A toy brand that sells through large retail chains needs a palm-sized camera quadcopter with propeller guards, for beginners aged 14 and over who fly indoors or outside on calm days. They bump into walls and curtains, lose sight of which end is the front, and want to bring home a short video.

The brand renegotiates the price every year and expects it to fall. It sells spare batteries, propellers and guards, so the owner must be able to change all three without tools. The battery is charged outside the craft on the brand's USB lead for 3.7 V lithium cells. The pilot must be able to tell front from rear at a glance. One control, reached without putting fingers near the blades, must cut all power. A jammed propeller must not burn out its motor.

The maker is a toy factory with moulding, painting, pad printing, stamping, welding and assembly lines and its own tool room. Its suppliers cover motors, batteries, circuit boards, castings, turned parts, springs, film and packaging.

| Need | Target or limit |
|---|---|
| Yearly volume | 200,000 |
| Price ex works, with battery, without handset | 9 USD at most, then 3 % less each year |
| Size over everything | 115 × 115 × 40 mm at most |
| Flying mass | 40 g at most |
| Hover on one charge | 4 minutes |
| Electrical rating in hover | 3.7 V, 10 W |
| Control distance | 15 m |
| Video | 640 × 480, stored on a removable microSD card (15 × 11 × 1 mm) |

# The design

**What four minutes and 40 g allow**

Four minutes at 10 W is 0.67 Wh, or 180 mAh at 3.7 V. A 200 mAh pouch cell, 18 × 22 × 7.5 mm, weighs 6 g with its cap. A 400 mAh cell would add about 6 g and bring the craft to 39 g, with little lift to spare, as shown below. I take the small cell.

My mass estimate for the craft is 29 g. A cautious sum of the pieces gives 33 g, so I size lift and current for 33 g.

**Driving four small propellers**

| Option | For | Against |
|---|---|---|
| Brushed motor, direct | one transistor per motor | brushes wear |
| Brushed motor, geared to a 51 mm propeller | up to a tenth less induced power | two gears, a shaft and bearings at each corner; the mesh returns part of the gain |
| Brushless motor | long life | six transistors per motor, 24 in all |

The price decides for direct brushed drive. At a given thrust, torque grows with propeller diameter. A 51 mm propeller, about the largest that 115 mm allows, would need 0.57 mN·m in hover from a motor rated at 0.6. I choose 46 mm, on a 50 mm square of motors. That leaves 4 mm between neighbouring propeller discs.

The motor is a 6 × 17 mm coreless type with 0.6 mN·m rated torque, 1.5 at stall and 45,000 rpm free. I estimate that a propeller lifts 13 g at 25,000 rpm for 0.8 mN·m.

- Hover: 33 g / 4 = 8.3 g each, so 25,000 × √(8.3/13) = 20,000 rpm and 0.5 mN·m. This is within the rating.
- Full throttle: at 25,000 rpm the motor gives only 1.5 × (1 − 25/45) = 0.67 mN·m. Motor and propeller balance near 23,600 rpm, at 11.6 g each. The 0.71 mN·m there is above the rating, so full throttle is for short bursts only, which the firmware has yet to enforce.
- Total lift is 46 g: 1.4 times the weight at 33 g, but only 1.2 times at 39 g.

Each shaft runs in the motor's own sintered bushes. It enters the hub by 4.4 mm, where three flats grip 0.8 mm steel in a 0.75 mm bore. This press fit should let the propeller pull off by hand, which has to be tried.

**Keeping walls off the blades**

Each corner has its own guard, so one broken guard is one cheap spare. A single ring round the craft would be stiffer, but one crack would scrap all of it. The strip runs at 26.6 mm from the motor axis, about 3.1 mm outside the blade tips. A hook on the motor pod laps the guard's eye by 0.38 mm, and a fingernail releases it.

Polypropylene is cheaper, but I estimate that it would let the strip touch the blades at 0.4 N. Dry nylon should hold to about 1 N. Damp air takes away much of that lead, but makes nylon tougher.

**Reaching the battery**

A loose lid is the simplest door, but it gets lost. A belly door would put the cell where the card and switch belong. I use a hinged hatch on top that opens 115 degrees. The cell slides out through the tail, drawn by a finger rib on its strap.

The hinge axle lies 4 mm ahead of the hatch's seam, under the fixed shell. Two hooks reach it. The tray's forks carry the axle and the upper shell closes them, so the hinge needs no separate pin or spring. A catch in the tail holds the hatch, and a foam pad takes up its play.

**Stacking the body**

From the belly up, the stack is:

1. the switch, under the recorder board;
2. the recorder board, its underside 6.4 mm below the shells' joint;
3. the flight board, 3 mm above the recorder;
4. the tray floor, from the joint to 1 mm above it;
5. the cell.

Stepped ribs in the lower shell set the levels of both boards and the tray. The card leaves through the tail and the camera looks out of the nose.

**Showing the front**

Painting would mean masking every shell. Separate blue bands cost a few small moulds once and need no paint line. Front guards and propellers are blue and rear ones black, shot in the same moulds. Two lamps shine from the tail.

**Pieces and processes**

At 200,000 a year every rigid plastic piece is injection moulded. The price aim also keeps most moulds free of slides, and two guard and two propeller shapes serve all four corners.

| Pieces | Material | Process and what it asks |
|---|---|---|
| Lower shell | ABS | moulded, one slide for the tail's openings |
| Upper shell, front band, belly band, battery tray | ABS | moulded, open-and-shut, drafted |
| Hatch, rear band | ABS | moulded, one slide each |
| Nose cap | ABS | moulded, two slides for its hooks |
| Lamp lenses, 2 | acrylic | moulded, frosted dome |
| Guards, 4; propellers, 4 | PA6 | moulded; nylon is tough and fills the 0.6 mm blades |
| Flight and recorder boards | FR4 | etched, placed, reflowed |
| Foam pad; insulating film | foam; PET | die cut, self-adhesive |

Bought parts are the motors, cell, camera head, card and its socket, slide switch, connectors and eight 1.4 mm tapping screws.

**Current, leads and stopping**

The cell gives 5 A steadily and 10 A for 10 s. Hover takes 3 A, full thrust at most 4.6 A, and four stalled motors about 9.4 A, or 10.6 A freshly charged, which the firmware must cap. The motor leads rise beside each can, run inside the arm and plug into the flight board. The aerial is a 31 mm quarter-wave wire, arched behind the nose and away from the cell's foil.

The belly switch works the gate of the main transistor and feeds both regulators, so it cuts everything without the controller's help. A shunt under each motor lets the controller stop a jam after 0.3 s. Should the firmware hang, a stalled motor could overheat, so the controller's watchdog must reset it after 0.1 s, which turns all four motor transistors off. What a jam or a reset turns off must stay off until the pilot closes the throttle. Neither is in the model yet. At worst a single stalled motor on a freshly charged cell takes 2.6 A × 4.2 V = 11 W for 0.4 s. Even if all these 4.4 J stay in the winding, they warm its 0.3 g of copper by about 38 degrees.

**Building and servicing it**

1. Glue the belly band and lenses to the lower shell. Screw in the recorder and hang the nose, with its camera, on the shell's rim. Plug the camera's flat tail into the recorder.
2. Press the flight board onto its link. Press in the motors and plug them in.
3. Screw down the tray, glue in the battery socket and solder its two leads.
4. Glue the front band to the upper shell and the foam pad to the hatch. Slide the hatch under the upper shell and lower both. Drive four screws from below.
5. Insert the cell. Glue the rear band with the hatch shut, which sets the catch to its barb.
6. Snap on the guards, press on the propellers and insert the card.

The owner changes cell, card, guards and propellers by hand; a guard comes off after its propeller.

**Check against the brief**

| Target | Verdict |
|---|---|
| 200,000 a year | not shown: 13 moulds, but 400,000 of each guard and propeller shape; cavities, cycles and assembly time have to be worked out |
| 9 USD, falling 3 % a year | not costed: parts, moulding and assembly have to be priced; served by brushed direct drive, unpainted colour and shared moulds |
| 115 × 115 × 40 mm | met: 104 × 102 × 35 |
| 40 g | met on estimate: 29 g, or 33 g by the cautious sum; to be weighed |
| 4 minutes | not shown: 0.2 Ah / 3 A = 4.0 minutes, with no reserve, and at 15 C a cell gives less than its rated charge. Hover at 2.7 A would give 4.4, to be tested |
| 3.7 V, 10 W | voltage met; power missed: 3 A × 3.7 V = 11 W at 33 g, and stiffer guards add to it. Lighter mouldings and a propeller that needs less torque must bring hover down to 10 W / 3.7 V = 2.7 A; both have to be worked out and measured |
| 15 m | to be tested |
| 640 × 480 on microSD | to be tested: the chosen camera and card socket allow it |
| Battery, propellers and guards changed without tools | to be tested: the pull of catch, propellers and guard hooks |
| Battery charged on the brand's USB lead | open: the brand must say whether its lead fits the cell's BT2.0 plug |
| Front told from rear at a glance | to be tested in flight: blue guards and propellers in front, black behind |
| One control cuts all power, away from the blades | cut met, by main transistor and regulators; reach not shown: the switch is in the belly, over 25 mm below the blades but 2.1 mm off the ground, so a hand must lift the craft first. Find a safe grip by trial, or move the switch to the tail |
| A jam must not burn out a motor | to be tested: by the sum above each try on a jammed propeller lasts 0.4 s at most and warms the winding by about 38 degrees, even if the controller hangs, once its watchdog is in |

Weak spots, all still open:

- **Guards:** they fend off light touches only. Dry, at 1 N over 3.1 mm, they absorb about 1.6 mJ, the energy of 33 g at 0.3 m/s. Beginners hit walls faster than that, so the guards miss their need: strip and struts must be stiffer and also stand further out, in the 5 mm a side that 115 mm leaves; 1 N over 8.1 mm would by itself stop only 0.5 m/s. The sizes have to be worked out and tried on a wall, with damp nylon too. At nose and tail, 65 mm between the strips lies open to curtains; the strips must run on there.
- **Hatch:** the rear blades overlap it and must be turned aside first. I estimate that its hooks bear about 5 N at the open hatch's end. A hand pushes harder, so they must be thicker or the hinge must give way.
- **Catch:** its pull by fingernail and its life in repeated use have still to be tried. Freeing it bends 1.1 mm of ABS by 0.65 mm over 7.7 mm: 1.5 × 1.1 × 0.65 / 7.7² = 1.8 % strain. The guard hooks reach 2.7 %. Repeated use allows little over 1 %, so both must be longer.
- **Jam cut-off:** it depends on firmware and has to be tested on stalled motors, also with the firmware hung on purpose. Each new try on a propeller still jammed adds its heat, so the test must include quick repeats. A reset by the watchdog in flight lets the craft drop.

**Walls, hooks and watts: what holds up release**

The model that follows still has the soft guards, the overstrained catch and hooks, and the 11 W hover. All hold up its release, since they change moulds.

design.py (build123d, millimetres) builds the pieces and their assembly, and ends with product, the parts list, where each made piece names the folder of its shop programs. Its other words: bodies: what moves as one, the first standing still; joins: how the copies of a body hold; joints: a tree, each at 0 in the pose drawn; after: joints that move first; holds_by: the pair that keeps a setting, or hand, or load; stops: copies that meet at the end of a range; cables: drawn only; order: each copy with the way it comes from, and how far; show: about six seconds of the product at work; limbs: a latch, tab or flap that bends as part of its piece; yearly: how many are made in a year; spec: the ratings, loads, sizes and flows of such a product; drives: what moves each axis; balances: it walks, flies, swims or balances. Part 1 of 2:

FILE: design.py
"""Explorer Mini UFO: a palm-sized camera quadcopter with propeller guards. The nose points to -y."""

import functools
import math

from build123d import *


# Layout. The pieces of the airframe have their origin on the shells' parting plane.
PITCH = 50
PARTING_Z = 14
CORNERS = ((1, -1), (-1, -1), (-1, 1), (1, 1))  # front left, front right, rear right, rear left
MOTOR_AT = [(sx * PITCH / 2, sy * PITCH / 2) for sx, sy in CORNERS]
MOTOR_R = PITCH / math.sqrt(2)
BLADE_ANGLES = (30, -35, 15, -13)
WALL = 1.0
THIN_WALL = 0.95  # arms, belly, hatch and under the bands
DOOR_WALL = 1.1  # rear band and the hatch's lap
DRAFT, RIB_DRAFT = 1.0, 0.6
SEAM = 0.1
GLUE_GAP = 0.05
PLAY = 0.12  # on each side of mouldings that go into each other
HUB_PRESS, CAN_PRESS, PLUG_PRESS = 0.05, 0.09, 0.03  # interferences on the diameter
COLLAR_PLAY, RIB_PLAY = 0.3, 0.1  # on the diameter: a guard's collar on its ring, and the ribs that centre it
OVERRUN = 0.4  # lofts run on past the parting plane and are cut there

# Barrel: y, half width, crown, belly, fullness of the section
BARREL = ((-20, 12.2, 10.8, 10.4, 2.4), (-2, 12.8, 12.5, 11.3, 2.7), (24, 13.6, 12.9, 11.3, 3.1))
SHELL_FRONT = -18.6
SHELL_REAR = 21.75
TAIL_R = 2.0
FLANGE = 2.3  # depth of the rim that holds the nose

# Bands
BAND_END = -7.4
BAND_PROUD, BAND_EDGE_R = 0.5, 0.45
BAND_SEAT = 0.5
BAND_FOOT = 1.2
BAND_PEGS = ((4.5, -13), (-4.5, -13))
PEG_D, PEG_L = 1.6, 2.3
BELLY_WINDOW = (5.4, 6.6)
REAR_BAND_FRONT, REAR_BAND_END = 16.2, 23
REAR_BAND_PROUD = 0.55
REAR_BAND_R = 2.5
REAR_PEGS = ((4.5, 17.7), (-4.5, 17.7))

# Hatch, hinge and catch
HATCH_FRONT, HATCH_SEAM = -4.35, 0.2
HATCH_SILL = 4.6
DOOR_LINE = ((REAR_BAND_FRONT, HATCH_SILL), (18.6, 3.6), (20.3, 0))
HATCH_LAP_END = 19.4
TIE_Y = (18.5, 20)  # cross bar between the upper shell's rails
TONGUE_W, TONGUE_END = 7.7, -2.7
HINGE_Y, HINGE_Z = -8.5, 9.1  # under the front band
HATCH_OPEN = 115
AXLE_D, AXLE_PLAY = 1.8, 0.1
HOOK_X, HOOK_R = (4.4, 5.7, 7.8), 7.7  # a hook's leg lies between the first two, its bow between the last two
LEG_ANGLE, LEG_TAPER, HOOK_GUSSET = -HATCH_OPEN - 3, 13, 3
SWEEP = ((4, 6.85), (4, 5.22), (6, 4.98), (8, 4.6), (10, 4.2))  # x, and radius about the hinge that the fixed shell takes up
CATCH_W, CATCH_ROOT, CATCH_TIP, CATCH_BEND = 11, 6.2, -2.5, 6.5
CATCH_EYE = (3.4, 1.8)
CATCH_Z, CATCH_BARB, CATCH_PLAY = -1.5, 0.65, 0.2
LIP_OUT, LIP_T, LIP_DROP = 1.8, 1.05, 0.7  # hooked lip for a fingernail
PAD_SIZE, PAD_CORNER, PAD_Y, PAD_LAND = (7, 7, 4), 1, 10, 11.7

# Nose
NOSE_BACK, NOSE_CREASE, NOSE_FACE = SHELL_FRONT - 0.05, -21, -23.2
FACE_D = 17
DISC_D, DISC_H = 15, 0.3
BEZEL_D, BEZEL_W, LENS_HOLE = 5.8, 0.5, 1.6
BEZEL_SLOT_ANGLE, BEZEL_SLOT_DEPTH = 60, 0.6
LENS_D, LENS_OUT, LENS_SINK = 5.5, 1.2, 0.3  # the lens barrel passes through the nose, and ends just behind the disc's face
NOSE_RIB_X, NOSE_RIB_END = 3.3, -16.4
CAMERA_W, CAMERA_BASE, HOLDER_D, CAMERA_L = 8, 2.6, 7, 4.8
CAMERA_Y = NOSE_FACE + WALL
CAMERA_BACK = CAMERA_Y - LENS_OUT + CAMERA_L

# Arms: distance from the middle, half width, height above and depth below the parting
ARM = ((14, 4.05, 4.6, 3.9), (33.5, 2.9, 2.4, 3.7))
ARM_FULL = {1: 2.3, -1: 3.2}

# Pods and feet
POD_D = 9.3
FOOT = ((4.5, -7.5), (3.6, -11.6), (1.1, -PARTING_Z))
FOOT_RIB, WINDOW_TOP = 2.2, -5.5
RING_D, RING_H = 8.2, 2.7
LEAD_GROOVE_W, LEAD_GROOVE_R, LEAD_ANGLE = 1.4, 3.9, 225
KEY_R, KEY_T, KEY_W, KEY_H, KEY_LUG = 5.7, 0.7, 3.3, 2.4, 3.2
KEY_ROOT, KEY_BARB = -2.4, 0.5

# Coreless motor 0617
MOTOR_D, MOTOR_L, END_CAP_L = 6, 17, 1.5
SHAFT_D, SHAFT_L = 0.8, 5
MOTOR_SEAT = -8.8
CRUSH_W, CRUSH_L = 0.4, 2.8
POD_RELIEF = 0.65  # the bore is wider above the ribs, for an even wall

# Guards, about their motor's axis
GUARD_R = 26.6
WAIST_X = 44.2
STRIP_T, STRIP_BOTTOM, STRIP_TOP, TAB_BOTTOM = 1.1, 15.8, 21, 8.6
EYE_ANGLE = 17
STRUTS = ((-29, -0.8, 3.8), (65, 0.9, 5.8))  # direction, offset from the axis, width of its tab
STRUT_W, STRUT_T, STRUT_LEAN = 3.1, 1.1, 45
STRUT_SWELL = 0.4  # the section grows by this toward the collar, to bear knocks
STRUT_BLEND, STRUT_BLEND_L = 0.5, 1.4  # where a strut runs into the collar
STRUT_FOOT, STRUT_HEAD = 1.8, 11
SKIRT_D, SKIRT_H = 10.2, 3.6
CAP_D, CAP_H, CAP_HOLE = 8.5, 9.2, 4.7
CAP_WINDOW_W, CAP_WINDOW_Z = 2.6, 6.1
SADDLE_R, SADDLE_T, SADDLE_EDGE = 7, 0.7, 0.7
EYE_R, EYE_W, EYE_H = 7.3, 5.4, 1.4
LAP = 0.6  # the strips lap by twice this at the waist
LAP_T = 0.7  # a little thicker than half the strip

# Propellers: radius, chord, blade angle
BLADE = ((1, 2.2, 24), (3, 3.3, 26), (5.5, 5.5, 26), (9, 7.2, 22), (13, 7.8, 17), (17, 7.1, 14), (20, 5.6, 12), (21.8, 3.9, 11), (22.7, 2.2, 10), (23, 1.0, 10))
BLADE_T = 0.6
CAMBER = 0.05
BLADE_Z = 30.4
HUB_D, HUB_TOP, HUB_BOTTOM = 4.2, 2.6, -7.6
HUB_HOLE = 1.0
HUB_WEB = 0.8
SHAFT_END = PARTING_Z + MOTOR_SEAT + MOTOR_L + SHAFT_L - BLADE_Z

# Inside
SCREW_D, SCREW_L, LONG_SCREW_L = 1.4, 4, 5
PILOT_D, PILOT_DEPTH, DEEP_PILOT, HEAD_ROOM = 1.1, 3.7, 5.8, 3.2
BOSS_D, CUP_D = 3.3, 5.2
ARM_SCREW_ALONG, ARM_SCREW_ASIDE = 19.5, 1.0
SPIGOT_D, SPIGOT_L, ARM_SCREW_Z = 3.0, 0.8, -1.8
BOARD_T, BOARD_HOLE, BOARD_CORNER = 0.8, 1.6, 1.5
FLIGHT_SIZE, FLIGHT_Y = (20, 36), 2
FLIGHT_SCREWS, FLIGHT_HOLE = ((7.4, -5.5), (-7.4, -5.5)), 1.9  # the link locates this board, so its holes have room
RECORDER_SIZE, RECORDER_Y, RECORDER_Z = (18, 23), 8.5, -6.4
RECORDER_SCREWS = ((5.4, 0.4), (-5.4, 0.4))
FRAME_Y = (FLIGHT_SCREWS[0][1], 4.5, 17.7)
CARD, CARD_RIDGE = (11, 15, 0.8), (0.9, 0.2)  # microSD
CARD_SOCKET, CARD_SOCKET_Y = (12, 11.4, 1.5), 13.3  # Molex 104031-0811
CARD_OUT, CARD_LIFT = 9.7, 0.4  # the card's end from the socket's middle
FILM_T = 0.2
TRAY_W, TRAY_FRONT, TRAY_REAR = 21.2, -12, 18.3
RAIL_FRONT, RAIL_T, RAIL_H, RAIL_FLARE, TRAY_WINDOW = 0, 1.1, 2.6, (1, 3), (14, 15)
CRADLE_Y, CRADLE_T = (HINGE_Y - 2.4, HINGE_Y + 2.4), 1.2  # the tray's two posts under the hatch's axle
CELL, CELL_EDGE_R, CELL_REAR = (18, 22, 7.5), 1.5, 21.5
CELL_CAP_L, CELL_CAP_H, CELL_CAP_LEAD = 2, 3, 0.8
STRAP, GRIP, GRIP_Y = (7, 0.5), (1.2, 1.8), 18  # the cap's strap over the cell, and its finger rib
PLUG = (4.4, 4.4, 3.0)  # keyed two-pole plug
SOCKET = (6, 7, 4.6)  # its socket
SOCKET_KEY, SOCKET_KEY_Y = (0.7, 1, 3), 1.2
POLE_PITCH = 2
BATTERY_PADS = ((0, -14.4), (-2.8, -14.4))
MOTOR_SOCKET, MOTOR_SOCKET_AT = (4.5, 4.2, 1.4), (5.7, 10.8)  # Molex Pico-EZmate, at each corner of the flight board
MOTOR_PLUG, PLUG_LIFT, MOTOR_POLE_PITCH = (3.9, 3, 1.25), 0.3, 1.2
LINK_HEADER, LINK_SOCKET, LINK_STACK, LINK_Y = (3.8, 4.7, 2.3), (2.6, 3.5, 2.2), 3, 3.8  # Hirose DF12 between the boards
SWITCH, SWITCH_Y, SWITCH_TRAVEL = (9, 3.6, 3.5), 17.2, 2  # C&K JS202011JCQN
KNOB_W, KNOB_H, SLIDER = 1.5, 2, (5, 2.4, 1.5)
LAMP_X, LAMP_Y, LAMP_Z = (7.7, -7.7), 18.5, -1.8
LAMP_D, LAMP_FLANGE, LAMP_DOME = 2.2, (3.2, 0.6), 0.6
AERIAL_PAD, AERIAL_POST, AERIAL_TOP = (5.2, -14.9), (-8.9, -15.4), 8.8
AERIAL_POST_D, AERIAL_POST_H, AERIAL_HOLE = 3, 3.2, 0.9
FLEX_Y = -2.6  # mouth of the camera's connector
RECORDER_TOP = RECORDER_Z + BOARD_T
FLIGHT_Z = RECORDER_TOP + LINK_STACK
FLIGHT_TOP = FLIGHT_Z + BOARD_T
CARD_Y = CARD_SOCKET_Y + CARD_OUT - CARD[1] / 2
CELL_FRONT = CELL_REAR - CELL[1] - CELL_CAP_L
SOCKET_Y = CELL_FRONT - SOCKET[1] / 2
AXLE_ROOF = HINGE_Z + (AXLE_D + AXLE_PLAY) / 2
ARM_SCREWS = [(sx * (ARM_SCREW_ALONG + ARM_SCREW_ASIDE) / math.sqrt(2), sy * (ARM_SCREW_ALONG - ARM_SCREW_ASIDE) / math.sqrt(2)) for sx, sy in CORNERS]

UP, DOWN = (Align.CENTER, Align.CENTER, Align.MIN), (Align.CENTER, Align.CENTER, Align.MAX)


def slope(degrees):
    return math.tan(math.radians(degrees))


def heading(corner, angle):
    """A direction of the rear left corner, carried over to another corner."""
    return math.degrees(math.atan2(corner[1] * math.sin(math.radians(angle)), corner[0] * math.cos(math.radians(angle))))


def pod_places(angle):
    """The four motor axes, each turned so that x points along that direction."""
    return [Location((*at, 0), (0, 0, heading(corner, angle))) for at, corner in zip(MOTOR_AT, CORNERS)]


def bow(half, height, fullness, start=0.0, draft=0.0):
    """Control points of half a section; fullness 2 is an ellipse, 3 is squarer."""
    k = (8 * 2 ** (-1 / fullness) - 4) / 3
    right = [(half, start), (half - abs(k * height) * slope(draft), k * height), (k * half, height)]
    return right + [(-x, z) for x, z in reversed(right)]


BOW_KNOTS = (0, 0, 0, 0, 0.5, 0.5, 1, 1, 1, 1)


def arch(plane, half, height, fullness):
    """Half a section on a plane, closed just past the parting."""
    points = bow(half, height, fullness, -math.copysign(OVERRUN, height), DRAFT)
    with BuildSketch(plane) as section:
        with BuildLine():
            BSpline(points, BOW_KNOTS, 3)
            Line(points[-1], points[0])
        make_face()
    return section.sketch


def oval(y, half, height, depth, fullness):
    """A whole section across the barrel."""
    with BuildSketch(Plane.XZ.offset(-y)) as section:
        with BuildLine():
            BSpline(bow(half, height, fullness), BOW_KNOTS, 3)
            BSpline(bow(half, -depth, fullness)[::-1], BOW_KNOTS, 3)
        make_face()
    return section.sketch


def prism(plane, points, width):
    """A polygon on a plane, drawn out equally to both sides."""
    with BuildPart() as part:
        with BuildSketch(plane):
            with BuildLine():
                Polyline(*points, close=True)
            make_face()
        extrude(amount=width / 2, both=True)
    return part.part


def slab(y0, y1, side, start=0.0, draft=RIB_DRAFT):
    """What lies between two cross planes on one side of the parting, with draft."""
    far = 16
    lean = far * slope(draft)
    return prism(Plane.YZ, [(y0, side * start), (y1, side * start), (y1 - lean, side * far), (y0 + lean, side * far)], 40)


@functools.cache
def hull(side, inset):
    """The barrel above (1) or below (-1) the parting, so far inside its skin."""
    with BuildPart() as part:
        loft([arch(Plane.XZ.offset(-y), half - inset, side * ((crown if side > 0 else belly) - inset), full) for y, half, crown, belly, full in BARREL])
    return part.part


@functools.cache
def barrel(side, inset, y0, y1, start=0.0, tail=0.0, nose=0.0):
    """A length of the barrel; tail rounds its rear edge, and nose its front edge."""
    with BuildPart() as part:
        add(hull(side, inset))
        add(slab(y0, y1, side, start), mode=Mode.INTERSECT)
        for end, radius in ((-1, tail), (0, nose)):
            if radius:
                fillet(part.faces().sort_by(Axis.Y)[end].edges().sort_by(SortBy.LENGTH)[-1], radius)
    return part.part


def room(side, inset, y0, y1, tail=0.0):
    """A length of the barrel that is open at the parting."""
    return barrel(side, inset, y0, y1, -OVERRUN / 2, tail)


@functools.cache
def arm(side, inset, end=ARM[1][0]):
    """Half an arm along x, so far inside its skin."""
    root, tip = ARM
    rows = [[a + (b - a) * (x - root[0]) / (tip[0] - root[0]) for a, b in zip(root, tip)] for x in (root[0] - 2, end)]
    with BuildPart() as part:
        loft([arch(Plane.YZ.offset(x - k * inset), half - inset, side * ((high if side > 0 else deep) - inset), ARM_FULL[side]) for k, (x, half, high, deep) in zip((1, 0), rows)], ruled=True)
    return part.part


def arms(side, inset, end=ARM[1][0]):
    return [Rot(0, 0, heading(corner, 45)) * arm(side, inset, end) for corner in CORNERS]


def turned(points):
    """A profile of radii and heights, revolved about z."""
    with BuildPart() as part:
        with BuildSketch(Plane.XZ):
            with BuildLine():
                Polyline(*points, close=True)
            make_face()
        revolve(axis=Axis.Z)
    return part.part


def post(d, z0, z1, draft=RIB_DRAFT):
    """A round post or core pin, d across at z0, that tapers toward z1."""
    return turned([(0, z0), (d / 2, z0), (d / 2 - abs(z1 - z0) * slope(draft), z1), (0, z1)])


def pilot(z, depth):
    """A drafted hole for a tapping screw, from z up (+) or down (-), with a lead-in."""
    way, r = math.copysign(1, depth), PILOT_D / 2 + 0.03
    return turned([(0, z - way), (r + 0.12, z - way), (r + 0.12, z), (r, z + way * 0.2), (r - abs(depth) * slope(DRAFT), z + depth), (0, z + depth)])


def door(gap):
    """The room of the hatch and its rear band, drawn in by a gap."""
    front = HATCH_FRONT + gap
    sill = [(y + gap * (z < HATCH_SILL), z + gap) for y, z in DOOR_LINE]
    if not gap:
        sill.append((sill[-1][0], -1))
    return prism(Plane.YZ, [(front, HATCH_SILL + gap), *sill, (30, sill[-1][1]), (30, 16), (front + math.copysign(0.12, gap - SEAM / 2), 16)], 40)


def tongue():
    """The room of the fixed shell's tongue, which enters the hatch's notch."""
    return prism(Plane.YZ, [(HATCH_FRONT - 1, HINGE_Z), (TONGUE_END + 0.05, HINGE_Z), (TONGUE_END - 0.05, 16), (HATCH_FRONT - 1, 16)], TONGUE_W)


def side_seams():
    """The hatch's front seam runs on down both sides as a groove."""
    with BuildPart() as part:
        add(prism(Plane.YZ, [(HATCH_FRONT + 0.04, -1), (HATCH_FRONT + HATCH_SEAM, -1), (HATCH_FRONT + HATCH_SEAM + 0.1, HATCH_SILL + 0.5), (HATCH_FRONT - 0.04, HATCH_SILL + 0.5)], 40))
        add(hull(1, HATCH_SEAM), mode=Mode.SUBTRACT)
    return part.part


def shell_room(side):
    """The hollow of one shell: barrel, band seat, nose opening and arms."""
    rear = (SHELL_REAR - WALL, TAIL_R - WALL) if side < 0 else (REAR_BAND_END, 0.0)
    with BuildPart() as part:
        add(room(side, WALL if side > 0 else THIN_WALL, BAND_END + WALL, *rear))
        add(room(side, BAND_SEAT + THIN_WALL, SHELL_FRONT + WALL, BAND_END + 2 * WALL))
        add(room(side, FLANGE, SHELL_FRONT - WALL, SHELL_FRONT + 2 * WALL))
        add(arms(side, THIN_WALL, MOTOR_R - RING_D / 2))
    return part.part


def make_upper_shell():
    land = AXLE_D + 4 * PLAY
    with BuildPart() as hollow:
        add(shell_room(1))
        with Locations((0, HINGE_Y, AXLE_ROOF)):  # flat land over the hatch's axle, open toward the tail
            Box(2 * HOOK_X[1], land, 2, align=UP, mode=Mode.SUBTRACT)
            with Locations((0, -land / 2, 0)):
                Box(2 * (HOOK_X[1] + 2 * PLAY), 2 * land, 2, align=(Align.CENTER, Align.MIN, Align.MAX))
        for (x, y), (sx, sy) in zip(ARM_SCREWS, CORNERS):  # screw bosses, each run into the arm's wall
            with BuildSketch(Plane.XY.offset(-1)):
                with Locations(Location((x + sx * 0.7, y - sy * 0.7), heading((sx, sy), -45))):
                    SlotOverall(BOSS_D + 2, BOSS_D)
            extrude(amount=6, taper=-RIB_DRAFT, mode=Mode.SUBTRACT)
    with BuildPart() as opening:
        add(door(0))
        add(tongue(), mode=Mode.SUBTRACT)
    with BuildPart() as shell:
        add(barrel(1, 0, BAND_END, SHELL_REAR))
        add(opening.part, mode=Mode.SUBTRACT)
        add(side_seams(), mode=Mode.SUBTRACT)
        add(barrel(1, BAND_SEAT, SHELL_FRONT, BAND_END + WALL / 2))
        add(arms(1, 0))
        split(bisect_by=Plane.XY, keep=Keep.TOP)
        with Locations(*MOTOR_AT):  # motor rings
            add(turned([(0, 0), (RING_D / 2, 0), (RING_D / 2, RING_H - 0.3), (RING_D / 2 - 0.3, RING_H), (0, RING_H)]))
        add(hollow.part, mode=Mode.SUBTRACT)
        with Locations(*MOTOR_AT):
            add(turned([(0, -1), (MOTOR_D / 2 + 0.3, -1), (MOTOR_D / 2 + 0.3, 0), (MOTOR_D / 2 + PLAY, 0.3), (MOTOR_D / 2 + 0.07, RING_H + 1), (0, RING_H + 1)]), mode=Mode.SUBTRACT)
        with Locations((0, sum(TIE_Y) / 2, 0)):  # tie between the rails, level with the tray
            Box(2 * (BARREL[2][1] - WALL + 0.2), TIE_Y[1] - TIE_Y[0], WALL, align=UP)
        with Locations(*ARM_SCREWS):  # spigots that locate the lower shell, and pilot holes
            add(post(SPIGOT_D, 0, -SPIGOT_L, 8))
            add(pilot(-SPIGOT_L, PILOT_DEPTH), mode=Mode.SUBTRACT)
        with Locations(*BAND_PEGS):
            add(post(PEG_D, 7, 14, 0), mode=Mode.SUBTRACT)
    return shell.part


def frame(y):
    """A stepped cross rib on both sides, on which the recorder, the flight board and the tray rest."""
    boss_x, boss_y = FLIGHT_SCREWS[0]
    ledge = boss_x + BOSS_D / 3 if y == boss_y else RECORDER_SIZE[0] / 2 + 0.15  # the front rib runs into the flight board's boss
    steps = ((RECORDER_SIZE[0] / 2 - 1, RECORDER_Z), (ledge, FLIGHT_Z), (FLIGHT_SIZE[0] / 2 + 0.15, 0))
    outline, below = [], -13
    for x, z in steps:
        outline += [(x - 0.05, below), (x + 0.03, z)]
        below = z
    outline += [(13, 0), (13, -13)]
    with BuildPart() as part:
        add([prism(Plane.XZ.offset(-y), [(sx * x, z) for x, z in outline], 3) for sx in (1, -1)])
        add(prism(Plane.YZ, [(y - 0.4, 1), (y + 0.4, 1), (y + 0.55, -13), (y - 0.55, -13)], 40), mode=Mode.INTERSECT)
    return part.part


def pod():
    with BuildPart() as part:
        with BuildSketch(Plane.XZ):
            with BuildLine():
                Polyline(FOOT[-1], (0, -PARTING_Z), (0, 0), (POD_D / 2, 0), FOOT[0])
                ThreePointArc(*FOOT)
            make_face()
        revolve(axis=Axis.Z)
    return part.part


def pod_bore():
    """The bore with four crush ribs for the can, the seat for its end cap, and the hollow of the foot"""
    r, rib, top = MOTOR_D / 2, (MOTOR_D - CAN_PRESS) / 2, MOTOR_SEAT + END_CAP_L + CRUSH_L
    with BuildPart() as crush:  # straight where it grips, with a ramp above
        add(prism(Plane.XZ, [(r + 1, top + 1.5), (r + POD_RELIEF, top + 1.5), (rib, top), (rib, top - CRUSH_L), (rib - 0.03, MOTOR_SEAT), (r + 1, MOTOR_SEAT)], 1))
        add(prism(Plane.YZ, [(-CRUSH_W / 2, top + 2), (CRUSH_W / 2, top + 2), (CRUSH_W / 2 + 0.12, MOTOR_SEAT - 1), (-CRUSH_W / 2 - 0.12, MOTOR_SEAT - 1)], 10), mode=Mode.INTERSECT)
    with BuildPart() as part:
        add(turned([(0, 1), (r + POD_RELIEF, 1), (r + POD_RELIEF - 0.12, top + 0.3), (r + 0.1, WINDOW_TOP + 0.3), (r + 0.05, MOTOR_SEAT), (r - 1.05, MOTOR_SEAT), (r - 1.15, -11.6), (0.8, -12.9), (0, -12.9)]))
        with PolarLocations(0, 4):
            add(crush.part, mode=Mode.SUBTRACT)
    return part.part


def foot_windows():
    """Four windows between the ribs of a foot, open downward."""
    rib = FOOT_RIB / 2
    with BuildPart() as part:
        with BuildSketch(Plane.XY.offset(WINDOW_TOP)):
            with GridLocations(2 * rib + 5, 2 * rib + 5, 2, 2):
                Rectangle(5, 5)
        extrude(amount=-9, taper=-DRAFT)
        top = part.edges().filter_by(Plane.XY).group_by(Axis.Z)[-1]
        fillet([e for e in top if min(abs(e.center().X), abs(e.center().Y)) < rib + 0.1], 0.8)
        add(turned([(0, 0), (MOTOR_D / 2 - 0.08, 0), (MOTOR_D / 2 - 0.08, MOTOR_SEAT + 0.2), (MOTOR_D / 2 - 0.16, -15), (0, -15)]), mode=Mode.SUBTRACT)
    return part.part


def key_sides():
    """What lies between the drafted sides of a pod's hook."""
    half = KEY_W / 2
    return prism(Plane.YZ, [(half, 4), (half, 0), (half - 0.1, -4), (0.1 - half, -4), (-half, 0), (-half, 4)], 20)


def guard_key():
    """The springy hook that rises from a pod through its guard's eye, and snaps over it."""
    out, ledge = KEY_R + KEY_T, EYE_H + 0.05
    outline = [(4, KEY_ROOT), (KEY_R - 0.35, KEY_ROOT), (KEY_R - 0.05, KEY_ROOT + 0.3), (KEY_R, KEY_H), (out - 0.1, KEY_H), (out + KEY_BARB, ledge + 0.2), (out + KEY_BARB, ledge), (out, ledge), (out - 0.04, KEY_ROOT - 0.2), (KEY_R - 0.1, -KEY_LUG), (4, -KEY_LUG)]
    with BuildPart() as part:
        add(prism(Plane.XZ, outline, 2 * KEY_W))
        add(key_sides(), mode=Mode.INTERSECT)
    return part.part


def lamp_windows():
    """Two holes in the rear wall, which face the pilot"""
    return [Pos(x, SHELL_REAR + 0.5, LAMP_Z) * Rot(-90, 0, 0) * post(LAMP_D + 0.03, 0, -WALL - 0.8) for x in LAMP_X]


def card_slot():
    """The way for the memory card through the rear wall"""
    with BuildPart() as part:
        with BuildSketch(Plane.XZ.offset(-SHELL_REAR - 1)):
            with Locations((0, RECORDER_TOP + CARD_LIFT + CARD[2] / 2)):
                RectangleRounded(CARD[0] + 0.8, CARD[2] + 0.6, 0.3)
                with Locations((0, CARD[2])):  # notch for a fingernail
                    RectangleRounded(CARD[0] / 2, 1.6, 0.5)
        extrude(amount=WALL + 1.4)
    return part.part


def lead_groove():
    """The motor's leads rise beside the can and turn into the arm, toward +x."""
    r = LEAD_GROOVE_R
    low, half = WINDOW_TOP - 0.5, LEAD_GROOVE_W / 2
    with BuildPart() as part:
        add(prism(Plane.XZ, [(2, low), (r - 0.05, low), (r, -3.1), (r + 0.8, -2.5), (r + 0.85, 1), (2, 1)], 3))
        add(prism(Plane.YZ, [(-half, low - 1), (half, low - 1), (half + 0.1, 2), (-half - 0.1, 2)], 12), mode=Mode.INTERSECT)
    return part.part


def make_lower_shell():
    with BuildPart() as hollow:
        add(shell_room(-1))
        add([frame(y) for y in FRAME_Y], mode=Mode.SUBTRACT)
        with Locations(*ARM_SCREWS):
            add(post(CUP_D - 0.3, 1, -9, -DRAFT), mode=Mode.SUBTRACT)
        with Locations(*FLIGHT_SCREWS):
            add(post(BOSS_D, FLIGHT_Z, -13, -DRAFT), mode=Mode.SUBTRACT)
        with Locations(*RECORDER_SCREWS):
            add(post(BOSS_D, RECORDER_Z, -13, -DRAFT), mode=Mode.SUBTRACT)
    barb, under = REAR_BAND_END - DOOR_WALL + CATCH_BARB, CATCH_Z + CATCH_PLAY
    with BuildPart() as shell:
        add(barrel(-1, 0, BAND_END, SHELL_REAR, tail=TAIL_R))
        add(barrel(-1, BAND_SEAT, SHELL_FRONT, BAND_END + WALL / 2))
        add(arms(-1, 0))
        split(bisect_by=Plane.XY, keep=Keep.BOTTOM)
        with Locations(*MOTOR_AT):
            add(pod())
        with Locations(*pod_places(EYE_ANGLE)):
            add(guard_key())
        add(hollow.part, mode=Mode.SUBTRACT)
        with Locations(*MOTOR_AT):
            add(pod_bore(), mode=Mode.SUBTRACT)
            add(foot_windows(), mode=Mode.SUBTRACT)
        with Locations(*pod_places(LEAD_ANGLE)):
            add(lead_groove(), mode=Mode.SUBTRACT)
        with Locations(*ARM_SCREWS):  # spigot seat, screw hole and counterbore
            add(turned([(0, 1), (SPIGOT_D / 2 + PLAY + 0.14, 1), (SPIGOT_D / 2, -SPIGOT_L), (BOARD_HOLE / 2, -SPIGOT_L), (BOARD_HOLE / 2, ARM_SCREW_Z), (HEAD_ROOM / 2, ARM_SCREW_Z), (HEAD_ROOM / 2 + 0.1, -9), (0, -9)]), mode=Mode.SUBTRACT)
        with Locations(*FLIGHT_SCREWS):
            add(pilot(FLIGHT_Z, -DEEP_PILOT), mode=Mode.SUBTRACT)
        with Locations(*RECORDER_SCREWS):
            add(pilot(RECORDER_Z, -PILOT_DEPTH), mode=Mode.SUBTRACT)
        with Locations(*BAND_PEGS):
            add(post(PEG_D, -7, -14, 0), mode=Mode.SUBTRACT)
        with BuildSketch(Plane.XY.offset(RECORDER_Z)):  # under the band the belly needs no second skin
            with Locations((0, BAND_PEGS[0][1])):
                RectangleRounded(*BELLY_WINDOW, 1)
        extrude(amount=-5, mode=Mode.SUBTRACT)
        with BuildSketch(Plane.XY.offset(RECORDER_Z - SWITCH[2])):  # slot for the switch's knob
            with Locations((0, SWITCH_Y)):
                RectangleRounded(KNOB_W + SWITCH_TRAVEL + 0.8, KNOB_W + 0.8, 0.4)
        extrude(amount=-KNOB_H, mode=Mode.SUBTRACT)
        add([card_slot(), *lamp_windows()], mode=Mode.SUBTRACT)
        add(prism(Plane.YZ, [(SHELL_REAR - 0.4, under), (barb, under), (barb, under + 0.3), (SHELL_REAR - 0.1, under + 1.1), (SHELL_REAR - 0.4, under + 1.1)], CATCH_EYE[0] - 0.6))  # barb for the catch
    return shell.part


def peg(side, tip):
    """A locating peg that hangs from a band, with a lead-in."""
    r = PEG_D / 2 - PLAY
    return turned([(x, side * z) for x, z in ((0, tip + 4), (r, tip + 4), (r, tip + 0.3), (r - 0.25, tip), (0, tip))])


def band(side):
    """The arch behind the nose, over or under the barrel, with two pegs."""
    crown = BARREL[0][2 if side > 0 else 3]
    with BuildPart() as hollow:
        add(room(side, BAND_SEAT - GLUE_GAP, SHELL_FRONT - 1, BAND_END + 1))
        with Locations(*BAND_PEGS):
            add(peg(side, crown - PEG_L), mode=Mode.SUBTRACT)
    with BuildPart() as part:
        add(barrel(side, -BAND_PROUD, SHELL_FRONT, BAND_END - 0.05, BAND_FOOT, BAND_EDGE_R, BAND_EDGE_R))
        add(hollow.part, mode=Mode.SUBTRACT)
        add(arms(side, -SEAM)[:2], mode=Mode.SUBTRACT)
    return part.part


def make_front_band():
    return band(1)


def make_belly_band():
    return band(-1)


def hatch_outline():
    """The hatch's skin from the side."""
    front, sill = HATCH_FRONT + HATCH_SEAM, HATCH_SILL + SEAM
    return prism(Plane.YZ, [(front - 0.04, sill), (30, sill), (30, 16), (front + 0.08, 16)], 40)


def shell_sweep(more=0.0):
    """The room that the fixed shell and its tongue sweep as the hatch turns. It gives the notch, the bevel under the seam and the inside of the hooks."""
    half = [(r + more, x) for x, r in SWEEP]
    return Pos(0, HINGE_Y, HINGE_Z) * Rot(0, 90, 0) * turned([(0, half[-1][1]), *half[::-1], *[(r, -x) for r, x in half], (0, -half[-1][1])])


def hook_span(k, lean=1):
    """What lies between one drafted side face of a hook and its twin on the other hook."""
    side = [(HOOK_X[k] + lean * (HINGE_Z - z) * slope(RIB_DRAFT), z) for z in (14, 0)]
    return prism(Plane.XZ, side + [(-x, z) for x, z in reversed(side)], 40)


def leg_corners(length=2 * HOOK_R):
    """A hook's leg in y and z: its rear face from the axle outward, then its front face back to the axle."""
    r = AXLE_D / 2 - 0.05
    corners = [Vector(*p).rotate(Axis.Z, LEG_ANGLE) for p in ((0, r), (length, r), (length, -r - length * slope(LEG_TAPER)), (0, -r))]
    return [(HINGE_Y + p.X, HINGE_Z + p.Y) for p in corners]


def hook_bows():
    """Two bows drop from the hatch and pass under the fixed shell's edge"""
    *_, far, near = leg_corners()
    back = HINGE_Y + HOOK_R
    with BuildPart() as part:
        with BuildSketch(Plane.YZ):
            Polygon(near, far, (back + 1, far[1]), (back + 1, HINGE_Z), align=None)
            with Locations((HINGE_Y, HINGE_Z)):
                Circle(HOOK_R, mode=Mode.INTERSECT)
            Polygon(near, (back, HINGE_Z), (back + HOOK_GUSSET, HINGE_Z + 2), (back + HOOK_GUSSET, 13), (HATCH_FRONT + 0.5, 13), align=None)
        extrude(amount=HOOK_X[2] + 1, both=True)
        add(hook_span(2, -1), mode=Mode.INTERSECT)
        add(hook_span(1), mode=Mode.SUBTRACT)
        add(hull(1, DOOR_WALL / 2), mode=Mode.INTERSECT)
    return part.part


def hook_legs():
    """From the end of each bow a leg rises to the axle that ties them"""
    with BuildPart() as part:
        with BuildSketch(Plane.YZ):
            Polygon(*leg_corners()[::-1], align=None)
            with Locations((HINGE_Y, HINGE_Z)):
                Circle(HOOK_R, mode=Mode.INTERSECT)
        extrude(amount=HOOK_X[2], both=True)
        add(hook_span(0), mode=Mode.SUBTRACT)
        with Locations((0, HINGE_Y, HINGE_Z)):
            Cylinder(AXLE_D / 2, 2 * HOOK_X[2], rotation=(0, 90, 0))
        add(hook_span(1), mode=Mode.INTERSECT)
    return part.part


def make_hatch():
    with BuildPart() as hollow:
        add(room(1, THIN_WALL, HATCH_FRONT - 1, REAR_BAND_FRONT - 1.2 * WALL))
        add(room(1, 2 * DOOR_WALL - REAR_BAND_PROUD, REAR_BAND_FRONT - 2 * WALL, REAR_BAND_END))
        with Locations((0, PAD_Y, PAD_LAND)):  # flat land for the pad
            Box(PAD_SIZE[0], PAD_SIZE[1] + 0.6, 3, align=UP, mode=Mode.SUBTRACT)
    with BuildPart() as hatch:
        add(barrel(1, 0, HATCH_FRONT - 1, REAR_BAND_FRONT))
        add(barrel(1, DOOR_WALL - REAR_BAND_PROUD + GLUE_GAP, REAR_BAND_FRONT - WALL / 2, HATCH_LAP_END))
        add(hatch_outline(), mode=Mode.INTERSECT)
        add(hollow.part, mode=Mode.SUBTRACT)
        add(hook_bows())
        add(shell_sweep(), mode=Mode.SUBTRACT)
        add(hook_legs())
        with Locations(*REAR_PEGS):
            add(post(PEG_D, 9, 14, 0), mode=Mode.SUBTRACT)
    return hatch.part


def catch_slits():
    x = CATCH_W / 2
    outline = [(x, SEAM), (x + 1.25, SEAM), (x + 1.12, CATCH_ROOT), (x + 0.13, CATCH_ROOT)]
    return [prism(Plane.XZ.offset(WALL / 2 - REAR_BAND_END), [(sx * x, z) for x, z in outline], 2) for sx in (1, -1)]


def catch_eye():
    x, top = CATCH_EYE[0] / 2, CATCH_Z + CATCH_EYE[1]
    return prism(Plane.XZ.offset(WALL / 2 - REAR_BAND_END), [(-x, CATCH_Z), (x, CATCH_Z), (x, top), (-x, top)], 2)


def make_rear_band():
    inner = REAR_BAND_END - DOOR_WALL
    with BuildPart() as hollow:
        add(room(1, DOOR_WALL - REAR_BAND_PROUD, REAR_BAND_FRONT - 1, inner, REAR_BAND_R - DOOR_WALL))
        with Locations(*REAR_PEGS):
            add(peg(1, BARREL[2][2] - PEG_L), mode=Mode.SUBTRACT)
    with BuildPart() as part:
        add(barrel(1, -REAR_BAND_PROUD, REAR_BAND_FRONT + 0.05, REAR_BAND_END, tail=REAR_BAND_R, nose=BAND_EDGE_R))
        add(hollow.part, mode=Mode.SUBTRACT)
        add(door(SEAM), mode=Mode.INTERSECT)
        # the catch: a tab of the rear wall with a lead-in and an eye, freed by two slits; its lip hooks down beyond the card's end
        out, low = REAR_BAND_END + LIP_OUT, CATCH_TIP - LIP_DROP
        lip = [(REAR_BAND_END, CATCH_Z - 0.03), (out, CATCH_Z - 0.15), (out - 0.05, low), (out - LIP_T + 0.05, low), (out - LIP_T, CATCH_TIP)]
        add(prism(Plane.YZ, [(inner, SEAM), (REAR_BAND_END, SEAM), *lip, (inner + 0.35, CATCH_TIP), (inner + 0.03, CATCH_TIP + 0.6)], CATCH_W))
        add([*catch_slits(), catch_eye()], mode=Mode.SUBTRACT)
    return part.part


def nose_section(y, inset):
    _, half, crown, belly, full = BARREL[0]
    return oval(y, half - inset, crown - inset, belly - inset, full)


def nose_rib(side):
    """Outline, in y and z, of a rib that hooks behind a shell's flange."""
    high = BARREL[0][2 if side > 0 else 3]
    rim, behind = high - FLANGE - 0.2, SHELL_FRONT + WALL + 0.05
    outline = [(CAMERA_Y - 0.3, CAMERA_W / 2 + 0.5), (CAMERA_Y - 0.3, 7.6), (NOSE_CREASE + 0.5, high - 0.8), (NOSE_BACK, high - 0.8), (NOSE_BACK, rim), (behind, rim), (behind + 2 * PLAY, rim + 0.7), (NOSE_RIB_END, rim + 0.5), (NOSE_RIB_END, rim - 1.4), (NOSE_BACK, CAMERA_W / 2 + 0.5)]
    return [(y, side * z) for y, z in outline]


def nose_fin(plane, outline):
    """A rib on a plane through the lens axis, thinner toward the tail."""
    root, tip = WALL / 2 + 0.14, WALL / 2 + 0.06
    with BuildPart() as part:
        add(prism(plane, outline, 2 * WALL))
        add(prism(Plane((0, 0, 0), plane.x_dir, -plane.y_dir), [(NOSE_FACE, -root), (NOSE_RIB_END + 0.5, -tip), (NOSE_RIB_END + 0.5, tip), (NOSE_FACE, root)], 30), mode=Mode.INTERSECT)
    return part.part


def make_nose():
    half, back = BARREL[0][1], NOSE_BACK
    with BuildPart() as hollow:
        loft([nose_section(back + 1, WALL - 0.08), nose_section(NOSE_CREASE + 0.6, WALL + 0.05), oval(CAMERA_Y, *[FACE_D / 2 - 0.6] * 3, 2)], ruled=True)
    with BuildPart() as nose:
        loft([nose_section(back, -0.05), nose_section(NOSE_CREASE, 0.05), oval(NOSE_FACE, *[FACE_D / 2] * 3, 2)], ruled=True)
        fillet([e for e in nose.edges() if abs(e.center().Y - NOSE_CREASE) < 0.01], 1.2)
        with BuildSketch(Plane.XZ.offset(-NOSE_FACE)):  # raised disc
            Circle(DISC_D / 2)
        extrude(amount=DISC_H, taper=20)
        add(hollow.part, mode=Mode.SUBTRACT)
        for y, lean in ((CAMERA_Y, 0), (back, 0.04)):  # socket for the camera head
            with BuildSketch(Plane.XZ.offset(-y)):
                Rectangle(*[CAMERA_W + 2 * (WALL + PLAY + 0.08 - lean)] * 2)
        loft()
        for y, lean in ((CAMERA_Y, 0), (back, 0.04)):
            with BuildSketch(Plane.XZ.offset(-y)):
                Rectangle(*[CAMERA_W + 2 * (PLAY + lean)] * 2)
        loft(mode=Mode.SUBTRACT)
        with GridLocations(2 * NOSE_RIB_X, 1, 2, 1):  # four ribs that hook behind the shells' flange
            add([nose_fin(Plane.YZ, nose_rib(side)) for side in (1, -1)])
        root, rim = CAMERA_Y - 0.3, half - FLANGE - 0.05
        outline = [(root, CAMERA_W / 2 + 0.5), (root, 8), (NOSE_CREASE + 0.5, half - 0.6), (back, half - 0.6), (back, rim), (SHELL_FRONT + WALL, rim - 0.1), (SHELL_FRONT + WALL, rim - 1.4), (back, CAMERA_W / 2 + 0.5)]
        add([nose_fin(Plane.YX, [(y, sx * x) for y, x in outline]) for sx in (1, -1)])  # two that centre it
        with BuildSketch(Plane.XZ.offset(DISC_H - NOSE_FACE)):  # opening for the lens barrel
            Circle(BEZEL_D / 2)
        extrude(amount=-2 * WALL, taper=DRAFT, mode=Mode.SUBTRACT)
    return nose.part


def rails():
    """The two rails beside the cell, from above; their rear ends flare to lead it in."""
    x, (aside, length) = CELL[0] / 2 + 0.2, RAIL_FLARE
    inner = [(x, RAIL_FRONT), (x, TRAY_REAR - length), (x + aside, TRAY_REAR)]
    with BuildSketch() as sketch:
        Polygon(*[(u + RAIL_T, v) for u, v in inner], *inner[::-1], align=None)
        mirror(about=Plane.YZ)
    return sketch.sketch


def cradle():
    """Two posts beside the socket, in whose forks the hatch's axle lies; the upper shell closes the forks."""
    (front, rear), top, r = CRADLE_Y, AXLE_ROOF - 2 * PLAY, (AXLE_D + AXLE_PLAY) / 2
    x, lean = SOCKET[0] / 2 + PLAY, (top - WALL) * slope(RIB_DRAFT)
    foot = SOCKET_Y + SOCKET_KEY_Y - SOCKET_KEY[1] / 2 - PLAY
    with BuildPart() as part:
        with BuildSketch(Plane.YZ):
            Polygon((front - 0.2, WALL), (foot, WALL), (foot - 0.03, WALL + SOCKET_KEY[2]), (rear, top), (front, top), align=None)
            with Locations((HINGE_Y, HINGE_Z)):
                Circle(r, mode=Mode.SUBTRACT)
                Polygon((-r, 0), (r, 0), (r + 0.01, 0.35), (r + 0.45, 1), (-r - 0.45, 1), (-r - 0.01, 0.35), align=None, mode=Mode.SUBTRACT)
        extrude(amount=HOOK_X[0])
        add(prism(Plane.XZ, [(x, WALL), (x + CRADLE_T, WALL), (x + CRADLE_T - lean, top), (x + lean, top)], 40), mode=Mode.INTERSECT)
        mirror(about=Plane.YZ)
    return part.part


def make_tray():
    key_end = SOCKET_Y + SOCKET_KEY_Y + SOCKET_KEY[1] / 2 + PLAY
    with BuildPart() as tray:
        with BuildSketch():
            with Locations((0, (TRAY_FRONT + TRAY_REAR) / 2)):
                RectangleRounded(TRAY_W, TRAY_REAR - TRAY_FRONT, 0.5)
            with Locations((0, TRAY_FRONT)):  # the front motors' plugs stay within reach
                with GridLocations(TRAY_W + 2 * HOOK_X[0] + 0.4, 1, 2, 1):
                    RectangleRounded(TRAY_W, 2 * (FLIGHT_SCREWS[0][1] - CUP_D / 2 - 0.3 - TRAY_FRONT), 1, mode=Mode.SUBTRACT)
            with Locations((0, (RAIL_FRONT + TRAY_REAR) / 2 - 0.5)):  # cooling window
                RectangleRounded(*TRAY_WINDOW, 1, mode=Mode.SUBTRACT)
            with Locations(*[(sx * (MOTOR_SOCKET_AT[0] + 0.5), MOTOR_SOCKET_AT[1]) for sx in (1, -1)]):  # tabs keep the cell off the rear motors' plugs
                RectangleRounded(MOTOR_SOCKET[0] + 1, MOTOR_SOCKET[1], 1)
            add(rails())
            with Locations((AERIAL_POST[0], TRAY_FRONT)):  # arm for the aerial's post
                SlotCenterToCenter(2 * (TRAY_FRONT - AERIAL_POST[1]), AERIAL_POST_D, rotation=90)
        extrude(amount=WALL)
        with BuildSketch(Plane.XY.offset(WALL)):
            add(rails())
        extrude(amount=RAIL_H, taper=RIB_DRAFT)
        add(cradle())
        with Locations((0, key_end, WALL)):  # the socket's keys lie between the posts and these two lugs
            with GridLocations(SOCKET[0] + 2 * PLAY + CRADLE_T, 1, 2, 1):
                Box(CRADLE_T, CRADLE_T, SOCKET_KEY[2], align=(Align.CENTER, Align.MIN, Align.MIN))
        with Locations(AERIAL_POST):  # the aerial's tip is tucked into this post
            add(post(AERIAL_POST_D, WALL, AERIAL_POST_H))
            add(post(AERIAL_HOLE + 0.1, AERIAL_POST_H, WALL), mode=Mode.SUBTRACT)
        with Locations(*FLIGHT_SCREWS):  # cups that sink the screw heads and bear on the flight board
            add(post(CUP_D, 0, FLIGHT_TOP, 1))
            add(turned([(0, 2), (HEAD_ROOM / 2 + 0.05, 2), (HEAD_ROOM / 2 - 0.05, FLIGHT_TOP + WALL), (BOARD_HOLE / 2, FLIGHT_TOP + WALL), (BOARD_HOLE / 2, -3), (0, -3)]), mode=Mode.SUBTRACT)
    return tray.part


def make_lamp_lens():
    """A frosted stud that is glued into the rear wall from inside, and spreads its lamp's light"""
    r, (flange, thick) = LAMP_D / 2 - GLUE_GAP, LAMP_FLANGE
    with BuildPart() as lens:
        with BuildSketch(Plane.XZ):
            with BuildLine():
                Polyline((0, WALL + LAMP_DOME), (0, -thick), (flange / 2, -thick), (flange / 2 - 0.02, 0), (r, 0), (r, WALL))
                TangentArc((0, WALL + LAMP_DOME), (r, WALL), tangent=(1, 0))
            make_face()
        revolve(axis=Axis.Z)
    return lens.part


TO_MOTOR = Rot(0, 0, 45) * Pos(-MOTOR_R, 0, 0)
STRUT_RISE = (STRUT_HEAD - STRUT_FOOT) / (GUARD_R - SKIRT_D / 2)
WAIST_OUT = WAIST_X - PITCH / 2
WAIST_R = (WAIST_OUT**2 + (PITCH / 2) ** 2 - GUARD_R**2) / (2 * (GUARD_R - WAIST_OUT))


def across_strut(k, r, z=0.0):
    """The upright plane across strut k, r from the motor's axis."""
    angle, aside, _ = STRUTS[k]
    return Plane(Rot(0, 0, angle) * Pos(r, aside, z) * Plane.YZ.location)


def along_strut(k, ends):
    """A loft along the middle line of strut k, through sections given with their radii."""
    with BuildPart() as part:
        for r, section in ends:
            with BuildSketch(across_strut(k, r, STRUT_FOOT + (r - SKIRT_D / 2) * STRUT_RISE)):
                add(section)
        loft(ruled=True)
    return part.part


def strut_section(swell):
    with BuildSketch() as bar:
        SlotOverall(STRUT_W + swell, STRUT_T + swell, rotation=90 + STRUT_LEAN)
    return bar.sketch


@functools.cache
def strip_outline():
    """The guard's strip and its two tabs, as seen from the motor."""
    with BuildPart() as part:
        with BuildSketch(Plane.XY.offset(STRIP_BOTTOM)):
            end = [across_strut(1, r).origin for r in (40, 20)]
            Polygon((8, -30), (40, -30), (40, 40), *[(p.X, p.Y) for p in end], align=None)
        extrude(amount=8)
        for k, (_, _, width) in enumerate(STRUTS):
            half = width / 2
            left = [(-half + 0.15, TAB_BOTTOM), (-half, STRIP_BOTTOM), (-half - 2, STRIP_BOTTOM), (-half - 2, STRIP_TOP + 1)]
            right = [(0, STRIP_TOP + 1), (0, STRIP_TOP), (half - 0.1, STRIP_TOP), (half, STRIP_BOTTOM), (half - 0.15, TAB_BOTTOM)] if k else [(-s, z) for s, z in reversed(left)]
            with BuildSketch(across_strut(k, GUARD_R - 4)) as tab:
                with BuildLine():
                    Polyline(*left, *right, close=True)
                make_face()
                fillet(tab.vertices().group_by(Axis.Y)[0], 0.9)
                fillet([v for v in tab.vertices() if abs(v.Y - STRIP_BOTTOM) < 0.01 and abs(abs(v.X) - half) < 0.01 and (v.X < 0 or not k)], 1.6)
                if k:
                    fillet([v for v in tab.vertices() if abs(v.Y - STRIP_TOP) < 0.01 and v.X > 1], 1.6)
            extrude(amount=14)
    return part.part


def collar_room():
    """Inside the collar: the seat on the motor ring, the shoulder that keeps the ring on its pod, and the can's top"""
    seat, bore, top = (RING_D + COLLAR_PLAY) / 2, MOTOR_D / 2 + 0.06, MOTOR_SEAT + MOTOR_L + 2 * PLAY
    shoulder, rib = RING_H + PLAY, (RING_D + RIB_PLAY) / 2
    with BuildPart() as part:
        add(turned([(0, -1), (seat + 0.2, -1), (seat + 0.2, 0), (seat, 0.4), (seat, shoulder), (bore + 0.35, shoulder), (bore + 0.3, CAP_WINDOW_Z), (bore + 0.02, top - 1), (bore, top), (0, top)]))
        with PolarLocations(0, 3, 45):  # these crush if a ring comes out large
            add(prism(Plane.XZ, [(seat + 0.5, 0.3), (seat + 0.1, 0.3), (rib, 0.9), (rib, shoulder + 0.1), (seat + 0.5, shoulder + 0.1)], CRUSH_W), mode=Mode.SUBTRACT)
    return part.part


def cap_window():
    """A window in the cap's wall toward +x, open upward past the lid."""
    with BuildPart() as part:
        with BuildSketch(Plane.YZ.offset(MOTOR_D / 2 - 0.6)) as window:
            with Locations((0, CAP_WINDOW_Z + 2)):
                Trapezoid(CAP_WINDOW_W + 0.3, 4, 87, rotation=180)
            fillet(window.vertices().group_by(Axis.Y)[0], 0.9)
        extrude(amount=3)
        add(post(MOTOR_D + 0.1, MOTOR_SEAT + MOTOR_L, CAP_H + 1, 1), mode=Mode.SUBTRACT)
    return part.part

@functools.cache
def guard(hand):
    """A guard about its motor's axis: hand 1 for the rear left and front right corner, -1 for the others."""
    thick, thin = STRIP_T / 2, STRIP_T / 2 - (STRIP_TOP - TAB_BOTTOM + 1) * slope(RIB_DRAFT)
    section = [(-thick, TAB_BOTTOM - 1), (thick, TAB_BOTTOM - 1), (thin, STRIP_TOP), (-thin, STRIP_TOP)]
    turn = math.degrees(math.atan2(PITCH / 2, WAIST_OUT + WAIST_R))
    waist = Axis((WAIST_OUT + WAIST_R, -PITCH / 2, 0), (0, 0, 1))
    with BuildPart() as strip:
        with BuildSketch(Plane.XZ.rotated((0, 0, -turn))) as wall:
            with Locations((GUARD_R, 0)):
                Polygon(*section, align=None)
        revolve(wall.sketch.faces(), axis=Axis.Z, revolution_arc=120)
        revolve(wall.sketch.faces(), axis=waist, revolution_arc=turn + math.degrees(LAP / WAIST_R))
        add(strip_outline(), mode=Mode.INTERSECT)
        tongue = [(WAIST_OUT - hand * x, z) for x, z in ((0, STRIP_BOTTOM), (LAP_T + 0.07, STRIP_BOTTOM), (LAP_T, STRIP_TOP), (0, STRIP_TOP))]
        add(prism(Plane.XZ.offset(PITCH / 2 - LAP + 0.05), tongue, 4 * LAP))
        with Locations((WAIST_OUT - hand * 0.03, -PITCH / 2 + LAP + 2 * PLAY, 0)):  # half lap with the neighbour's strip
            Box(2, 4, 2 * STRIP_TOP + 2, align=(Align.MIN if hand > 0 else Align.MAX, Align.MAX, Align.CENTER), mode=Mode.SUBTRACT)
    with BuildPart() as saddle:
        add(TO_MOTOR * arm(1, -SADDLE_T - PLAY))
        add(turned([(0, 0), (SADDLE_R, 0), (SADDLE_R - 0.15, SKIRT_H - SADDLE_EDGE / 2), (SADDLE_R - 0.15 - 2 * SADDLE_EDGE, SKIRT_H + SADDLE_EDGE), (0, SKIRT_H + SADDLE_EDGE)]), mode=Mode.INTERSECT)
    with BuildPart() as part:
        with BuildSketch(Plane.XZ) as profile:  # skirt and cap
            with BuildLine():
                Polyline((0, 0), (SKIRT_D / 2, 0), (SKIRT_D / 2 - 0.06, SKIRT_H), (CAP_D / 2, SKIRT_H), (CAP_D / 2 - 0.2, CAP_H), (0, CAP_H), close=True)
            make_face()
            fillet(profile.vertices().group_by(Axis.X)[-2], 0.7)
        revolve(axis=Axis.Z)
        add(saddle.part)
        with BuildSketch(Plane.XY.rotated((0, 0, EYE_ANGLE))):  # eye
            with Locations((EYE_R / 2, 0)):
                RectangleRounded(EYE_R, EYE_W, 1)
        extrude(amount=EYE_H)
        swells = ((SKIRT_D / 2 - 0.7, STRUT_SWELL + STRUT_BLEND), (SKIRT_D / 2 + STRUT_BLEND_L, STRUT_SWELL), (GUARD_R, 0))
        add([along_strut(k, [(r, strut_section(swell)) for r, swell in swells]) for k in (0, 1)])
        split(bisect_by=Plane.XY, keep=Keep.TOP)
        add(strip.part)
        add(collar_room(), mode=Mode.SUBTRACT)
        add(TO_MOTOR * arm(1, -PLAY, MOTOR_R - 3), mode=Mode.SUBTRACT)
        with BuildSketch(Plane.XY.rotated((0, 0, EYE_ANGLE))):
            with Locations((KEY_R + (KEY_T - KEY_BARB) / 2, 0)):  # with room for the hook to spring inward
                Rectangle(KEY_T + KEY_BARB + 2 * PLAY, KEY_W + 2 * PLAY)
        extrude(amount=EYE_H + 1, mode=Mode.SUBTRACT)
        add(post(CAP_HOLE, CAP_H + 0.1, CAP_H - 2, 3), mode=Mode.SUBTRACT)
        with PolarLocations(0, 4, 45):
            add(cap_window(), mode=Mode.SUBTRACT)
        if hand < 0:
            mirror(about=Plane.YZ, mode=Mode.REPLACE)
    return part.part


def make_guard_a():
    return guard(-1)


def make_guard_b():
    return guard(1)


def camber_line(chord, angle):
    """Trailing edge, middle and leading edge of a blade section."""
    half = (chord - BLADE_T) / 2
    c, s = math.cos(math.radians(angle)), math.sin(math.radians(angle))
    return [(u * c - w * s, u * s + w * c) for u, w in ((-half, -2 * CAMBER * half), (0, 0), (half, -2 * CAMBER * half))]


@functools.cache
def propeller(hand):
    """Hand 1 lifts when it turns anticlockwise, seen from above."""
    with BuildPart() as blade:
        for r, chord, angle in BLADE:
            with BuildSketch(Plane.YZ.offset(r)):
                with BuildLine(mode=Mode.PRIVATE) as line:
                    ThreePointArc(*camber_line(chord, angle))
                SlotArc(line.line.edge(), BLADE_T)
        loft()
    with BuildPart() as part:
        with BuildSketch(Plane.XZ):  # hub, cored from above, with a lead-in for the shaft
            with BuildLine():
                cored, mouth = SHAFT_END + HUB_WEB, SHAFT_D / 2 + 0.25
                Polyline((HUB_HOLE, HUB_TOP), (HUB_HOLE / 2, HUB_TOP), (HUB_HOLE / 2 - 0.07, cored), (0, cored), (0, HUB_BOTTOM + 0.8), (mouth, HUB_BOTTOM), (HUB_D / 2 - 0.2, HUB_BOTTOM), (HUB_D / 2, 0), (HUB_D / 2 - 0.02, 0.8))
                RadiusArc((HUB_D / 2 - 0.02, 0.8), (HUB_HOLE, HUB_TOP), -2.1)
            make_face()
        revolve(axis=Axis.Z)
        with BuildSketch(Plane.XY.offset(SHAFT_END)):  # three flats grip the shaft, whose end stops on the web
            Circle(SHAFT_D / 2 + 0.02)
            RegularPolygon((SHAFT_D - HUB_PRESS) / 2, 3, major_radius=False, mode=Mode.INTERSECT)
        extrude(amount=HUB_BOTTOM - SHAFT_END, mode=Mode.SUBTRACT)
        with PolarLocations(0, 2):
            add(blade.part)
        if hand < 0:
            mirror(about=Plane.XZ, mode=Mode.REPLACE)
    return part.part


def make_propeller_a():
    return propeller(-1)


def make_propeller_b():
    return propeller(1)


def board(size, middle, screws, hole):
    with BuildPart() as part:
        with BuildSketch():
            RectangleRounded(*size, BOARD_CORNER)
            with Locations(*[(x, y - middle) for x, y in screws]):
                Circle(hole / 2, mode=Mode.SUBTRACT)
        extrude(amount=BOARD_T)
    return part.part


def make_flight_board():
    return board(FLIGHT_SIZE, FLIGHT_Y, FLIGHT_SCREWS, FLIGHT_HOLE)


def make_recorder_board():
    return board(RECORDER_SIZE, RECORDER_Y, RECORDER_SCREWS, BOARD_HOLE)


def make_foam_pad():
    with BuildPart() as part:
        with BuildSketch():
            RectangleRounded(*PAD_SIZE[:2], PAD_CORNER)
        extrude(amount=PAD_SIZE[2])
    return part.part


def make_insulating_film():
    with BuildPart() as part:
        with BuildSketch():
            RectangleRounded(*CARD_SOCKET[:2], PAD_CORNER)
        extrude(amount=FILM_T)
    return part.part


# Bought parts


def make_motor_can():
    """Steel can, with the magnet and its two sintered bushes hanging from the closed end."""
    r, bush = MOTOR_D / 2, SHAFT_D / 2 + 0.02
    return turned([(r - 0.3, END_CAP_L), (r, END_CAP_L), (r, MOTOR_L - 0.3), (r - 0.3, MOTOR_L), (bush, MOTOR_L), (bush, MOTOR_L - 1.5), (0.8, MOTOR_L - 1.5), (0.8, 6), (bush, 6), (bush, 4.5), (1.95, 4.5), (1.95, MOTOR_L - 0.5), (r - 0.3, MOTOR_L - 0.5)])


def make_motor_end_cap():
    """Brush cap; the leads leave through the notch at +x."""
    r = MOTOR_D / 2
    with BuildPart() as part:
        add(turned([(0, 0), (r - 0.3, 0), (r - 0.06, 0.3), (r - 0.06, END_CAP_L), (r - 0.3, END_CAP_L), (r - 0.3, 2.8), (1.4, 2.8), (1.4, 0.75), (0, 0.75)]))
        with Locations((r, 0, 0)):
            Box(1.8, LEAD_GROOVE_W, END_CAP_L - 0.1, align=UP, mode=Mode.SUBTRACT)
    return part.part


def make_motor_rotor():
    """Shaft, commutator and self-supporting cup winding."""
    r = SHAFT_D / 2
    return turned([(0, 0.8), (r, 0.8), (r, 1.2), (0.8, 1.2), (0.8, 3.2), (2.55, 3.2), (2.55, 15.8), (2.15, 15.8), (2.15, 4), (0.9, 4), (0.9, 4.45), (r, 4.45), (r, MOTOR_L + SHAFT_L - 0.1), (r - 0.1, MOTOR_L + SHAFT_L), (0, MOTOR_L + SHAFT_L)])


def make_camera():
    """Sensor housing, lens holder and barrel. The holder's shoulder, at the origin, seats inside the nose; the lens looks along -y."""
    with BuildPart() as part:
        with BuildSketch(Plane.XZ):
            Circle(HOLDER_D / 2)
        extrude(amount=LENS_OUT + CAMERA_BASE - CAMERA_L)
        with Locations((0, CAMERA_L - LENS_OUT - CAMERA_BASE / 2, 0)):
            Box(CAMERA_W, CAMERA_BASE, CAMERA_W)
        with BuildSketch(Plane.XZ):
            Circle(LENS_D / 2)
        extrude(amount=LENS_OUT)
        with BuildSketch(Plane.XZ.offset(LENS_OUT)):  # three slots for the focusing key
            with PolarLocations(0, 3):
                Polygon((0, 0), *[(BEZEL_D, s * BEZEL_D * slope(BEZEL_SLOT_ANGLE / 2)) for s in (-1, 1)], align=None)
            Circle(BEZEL_D / 2 - BEZEL_W, mode=Mode.SUBTRACT)
        extrude(amount=-BEZEL_SLOT_DEPTH, mode=Mode.SUBTRACT)
        with BuildSketch(Plane.XZ.offset(LENS_OUT)):  # the lens
            Circle(LENS_HOLE / 2)
        extrude(amount=-LENS_SINK, mode=Mode.SUBTRACT)
    return part.part


def make_cell():
    with BuildPart() as part:
        Box(*CELL, align=(Align.CENTER, Align.MIN, Align.MIN))
        fillet(part.edges().filter_by(Axis.Y), CELL_EDGE_R)
    return part.part
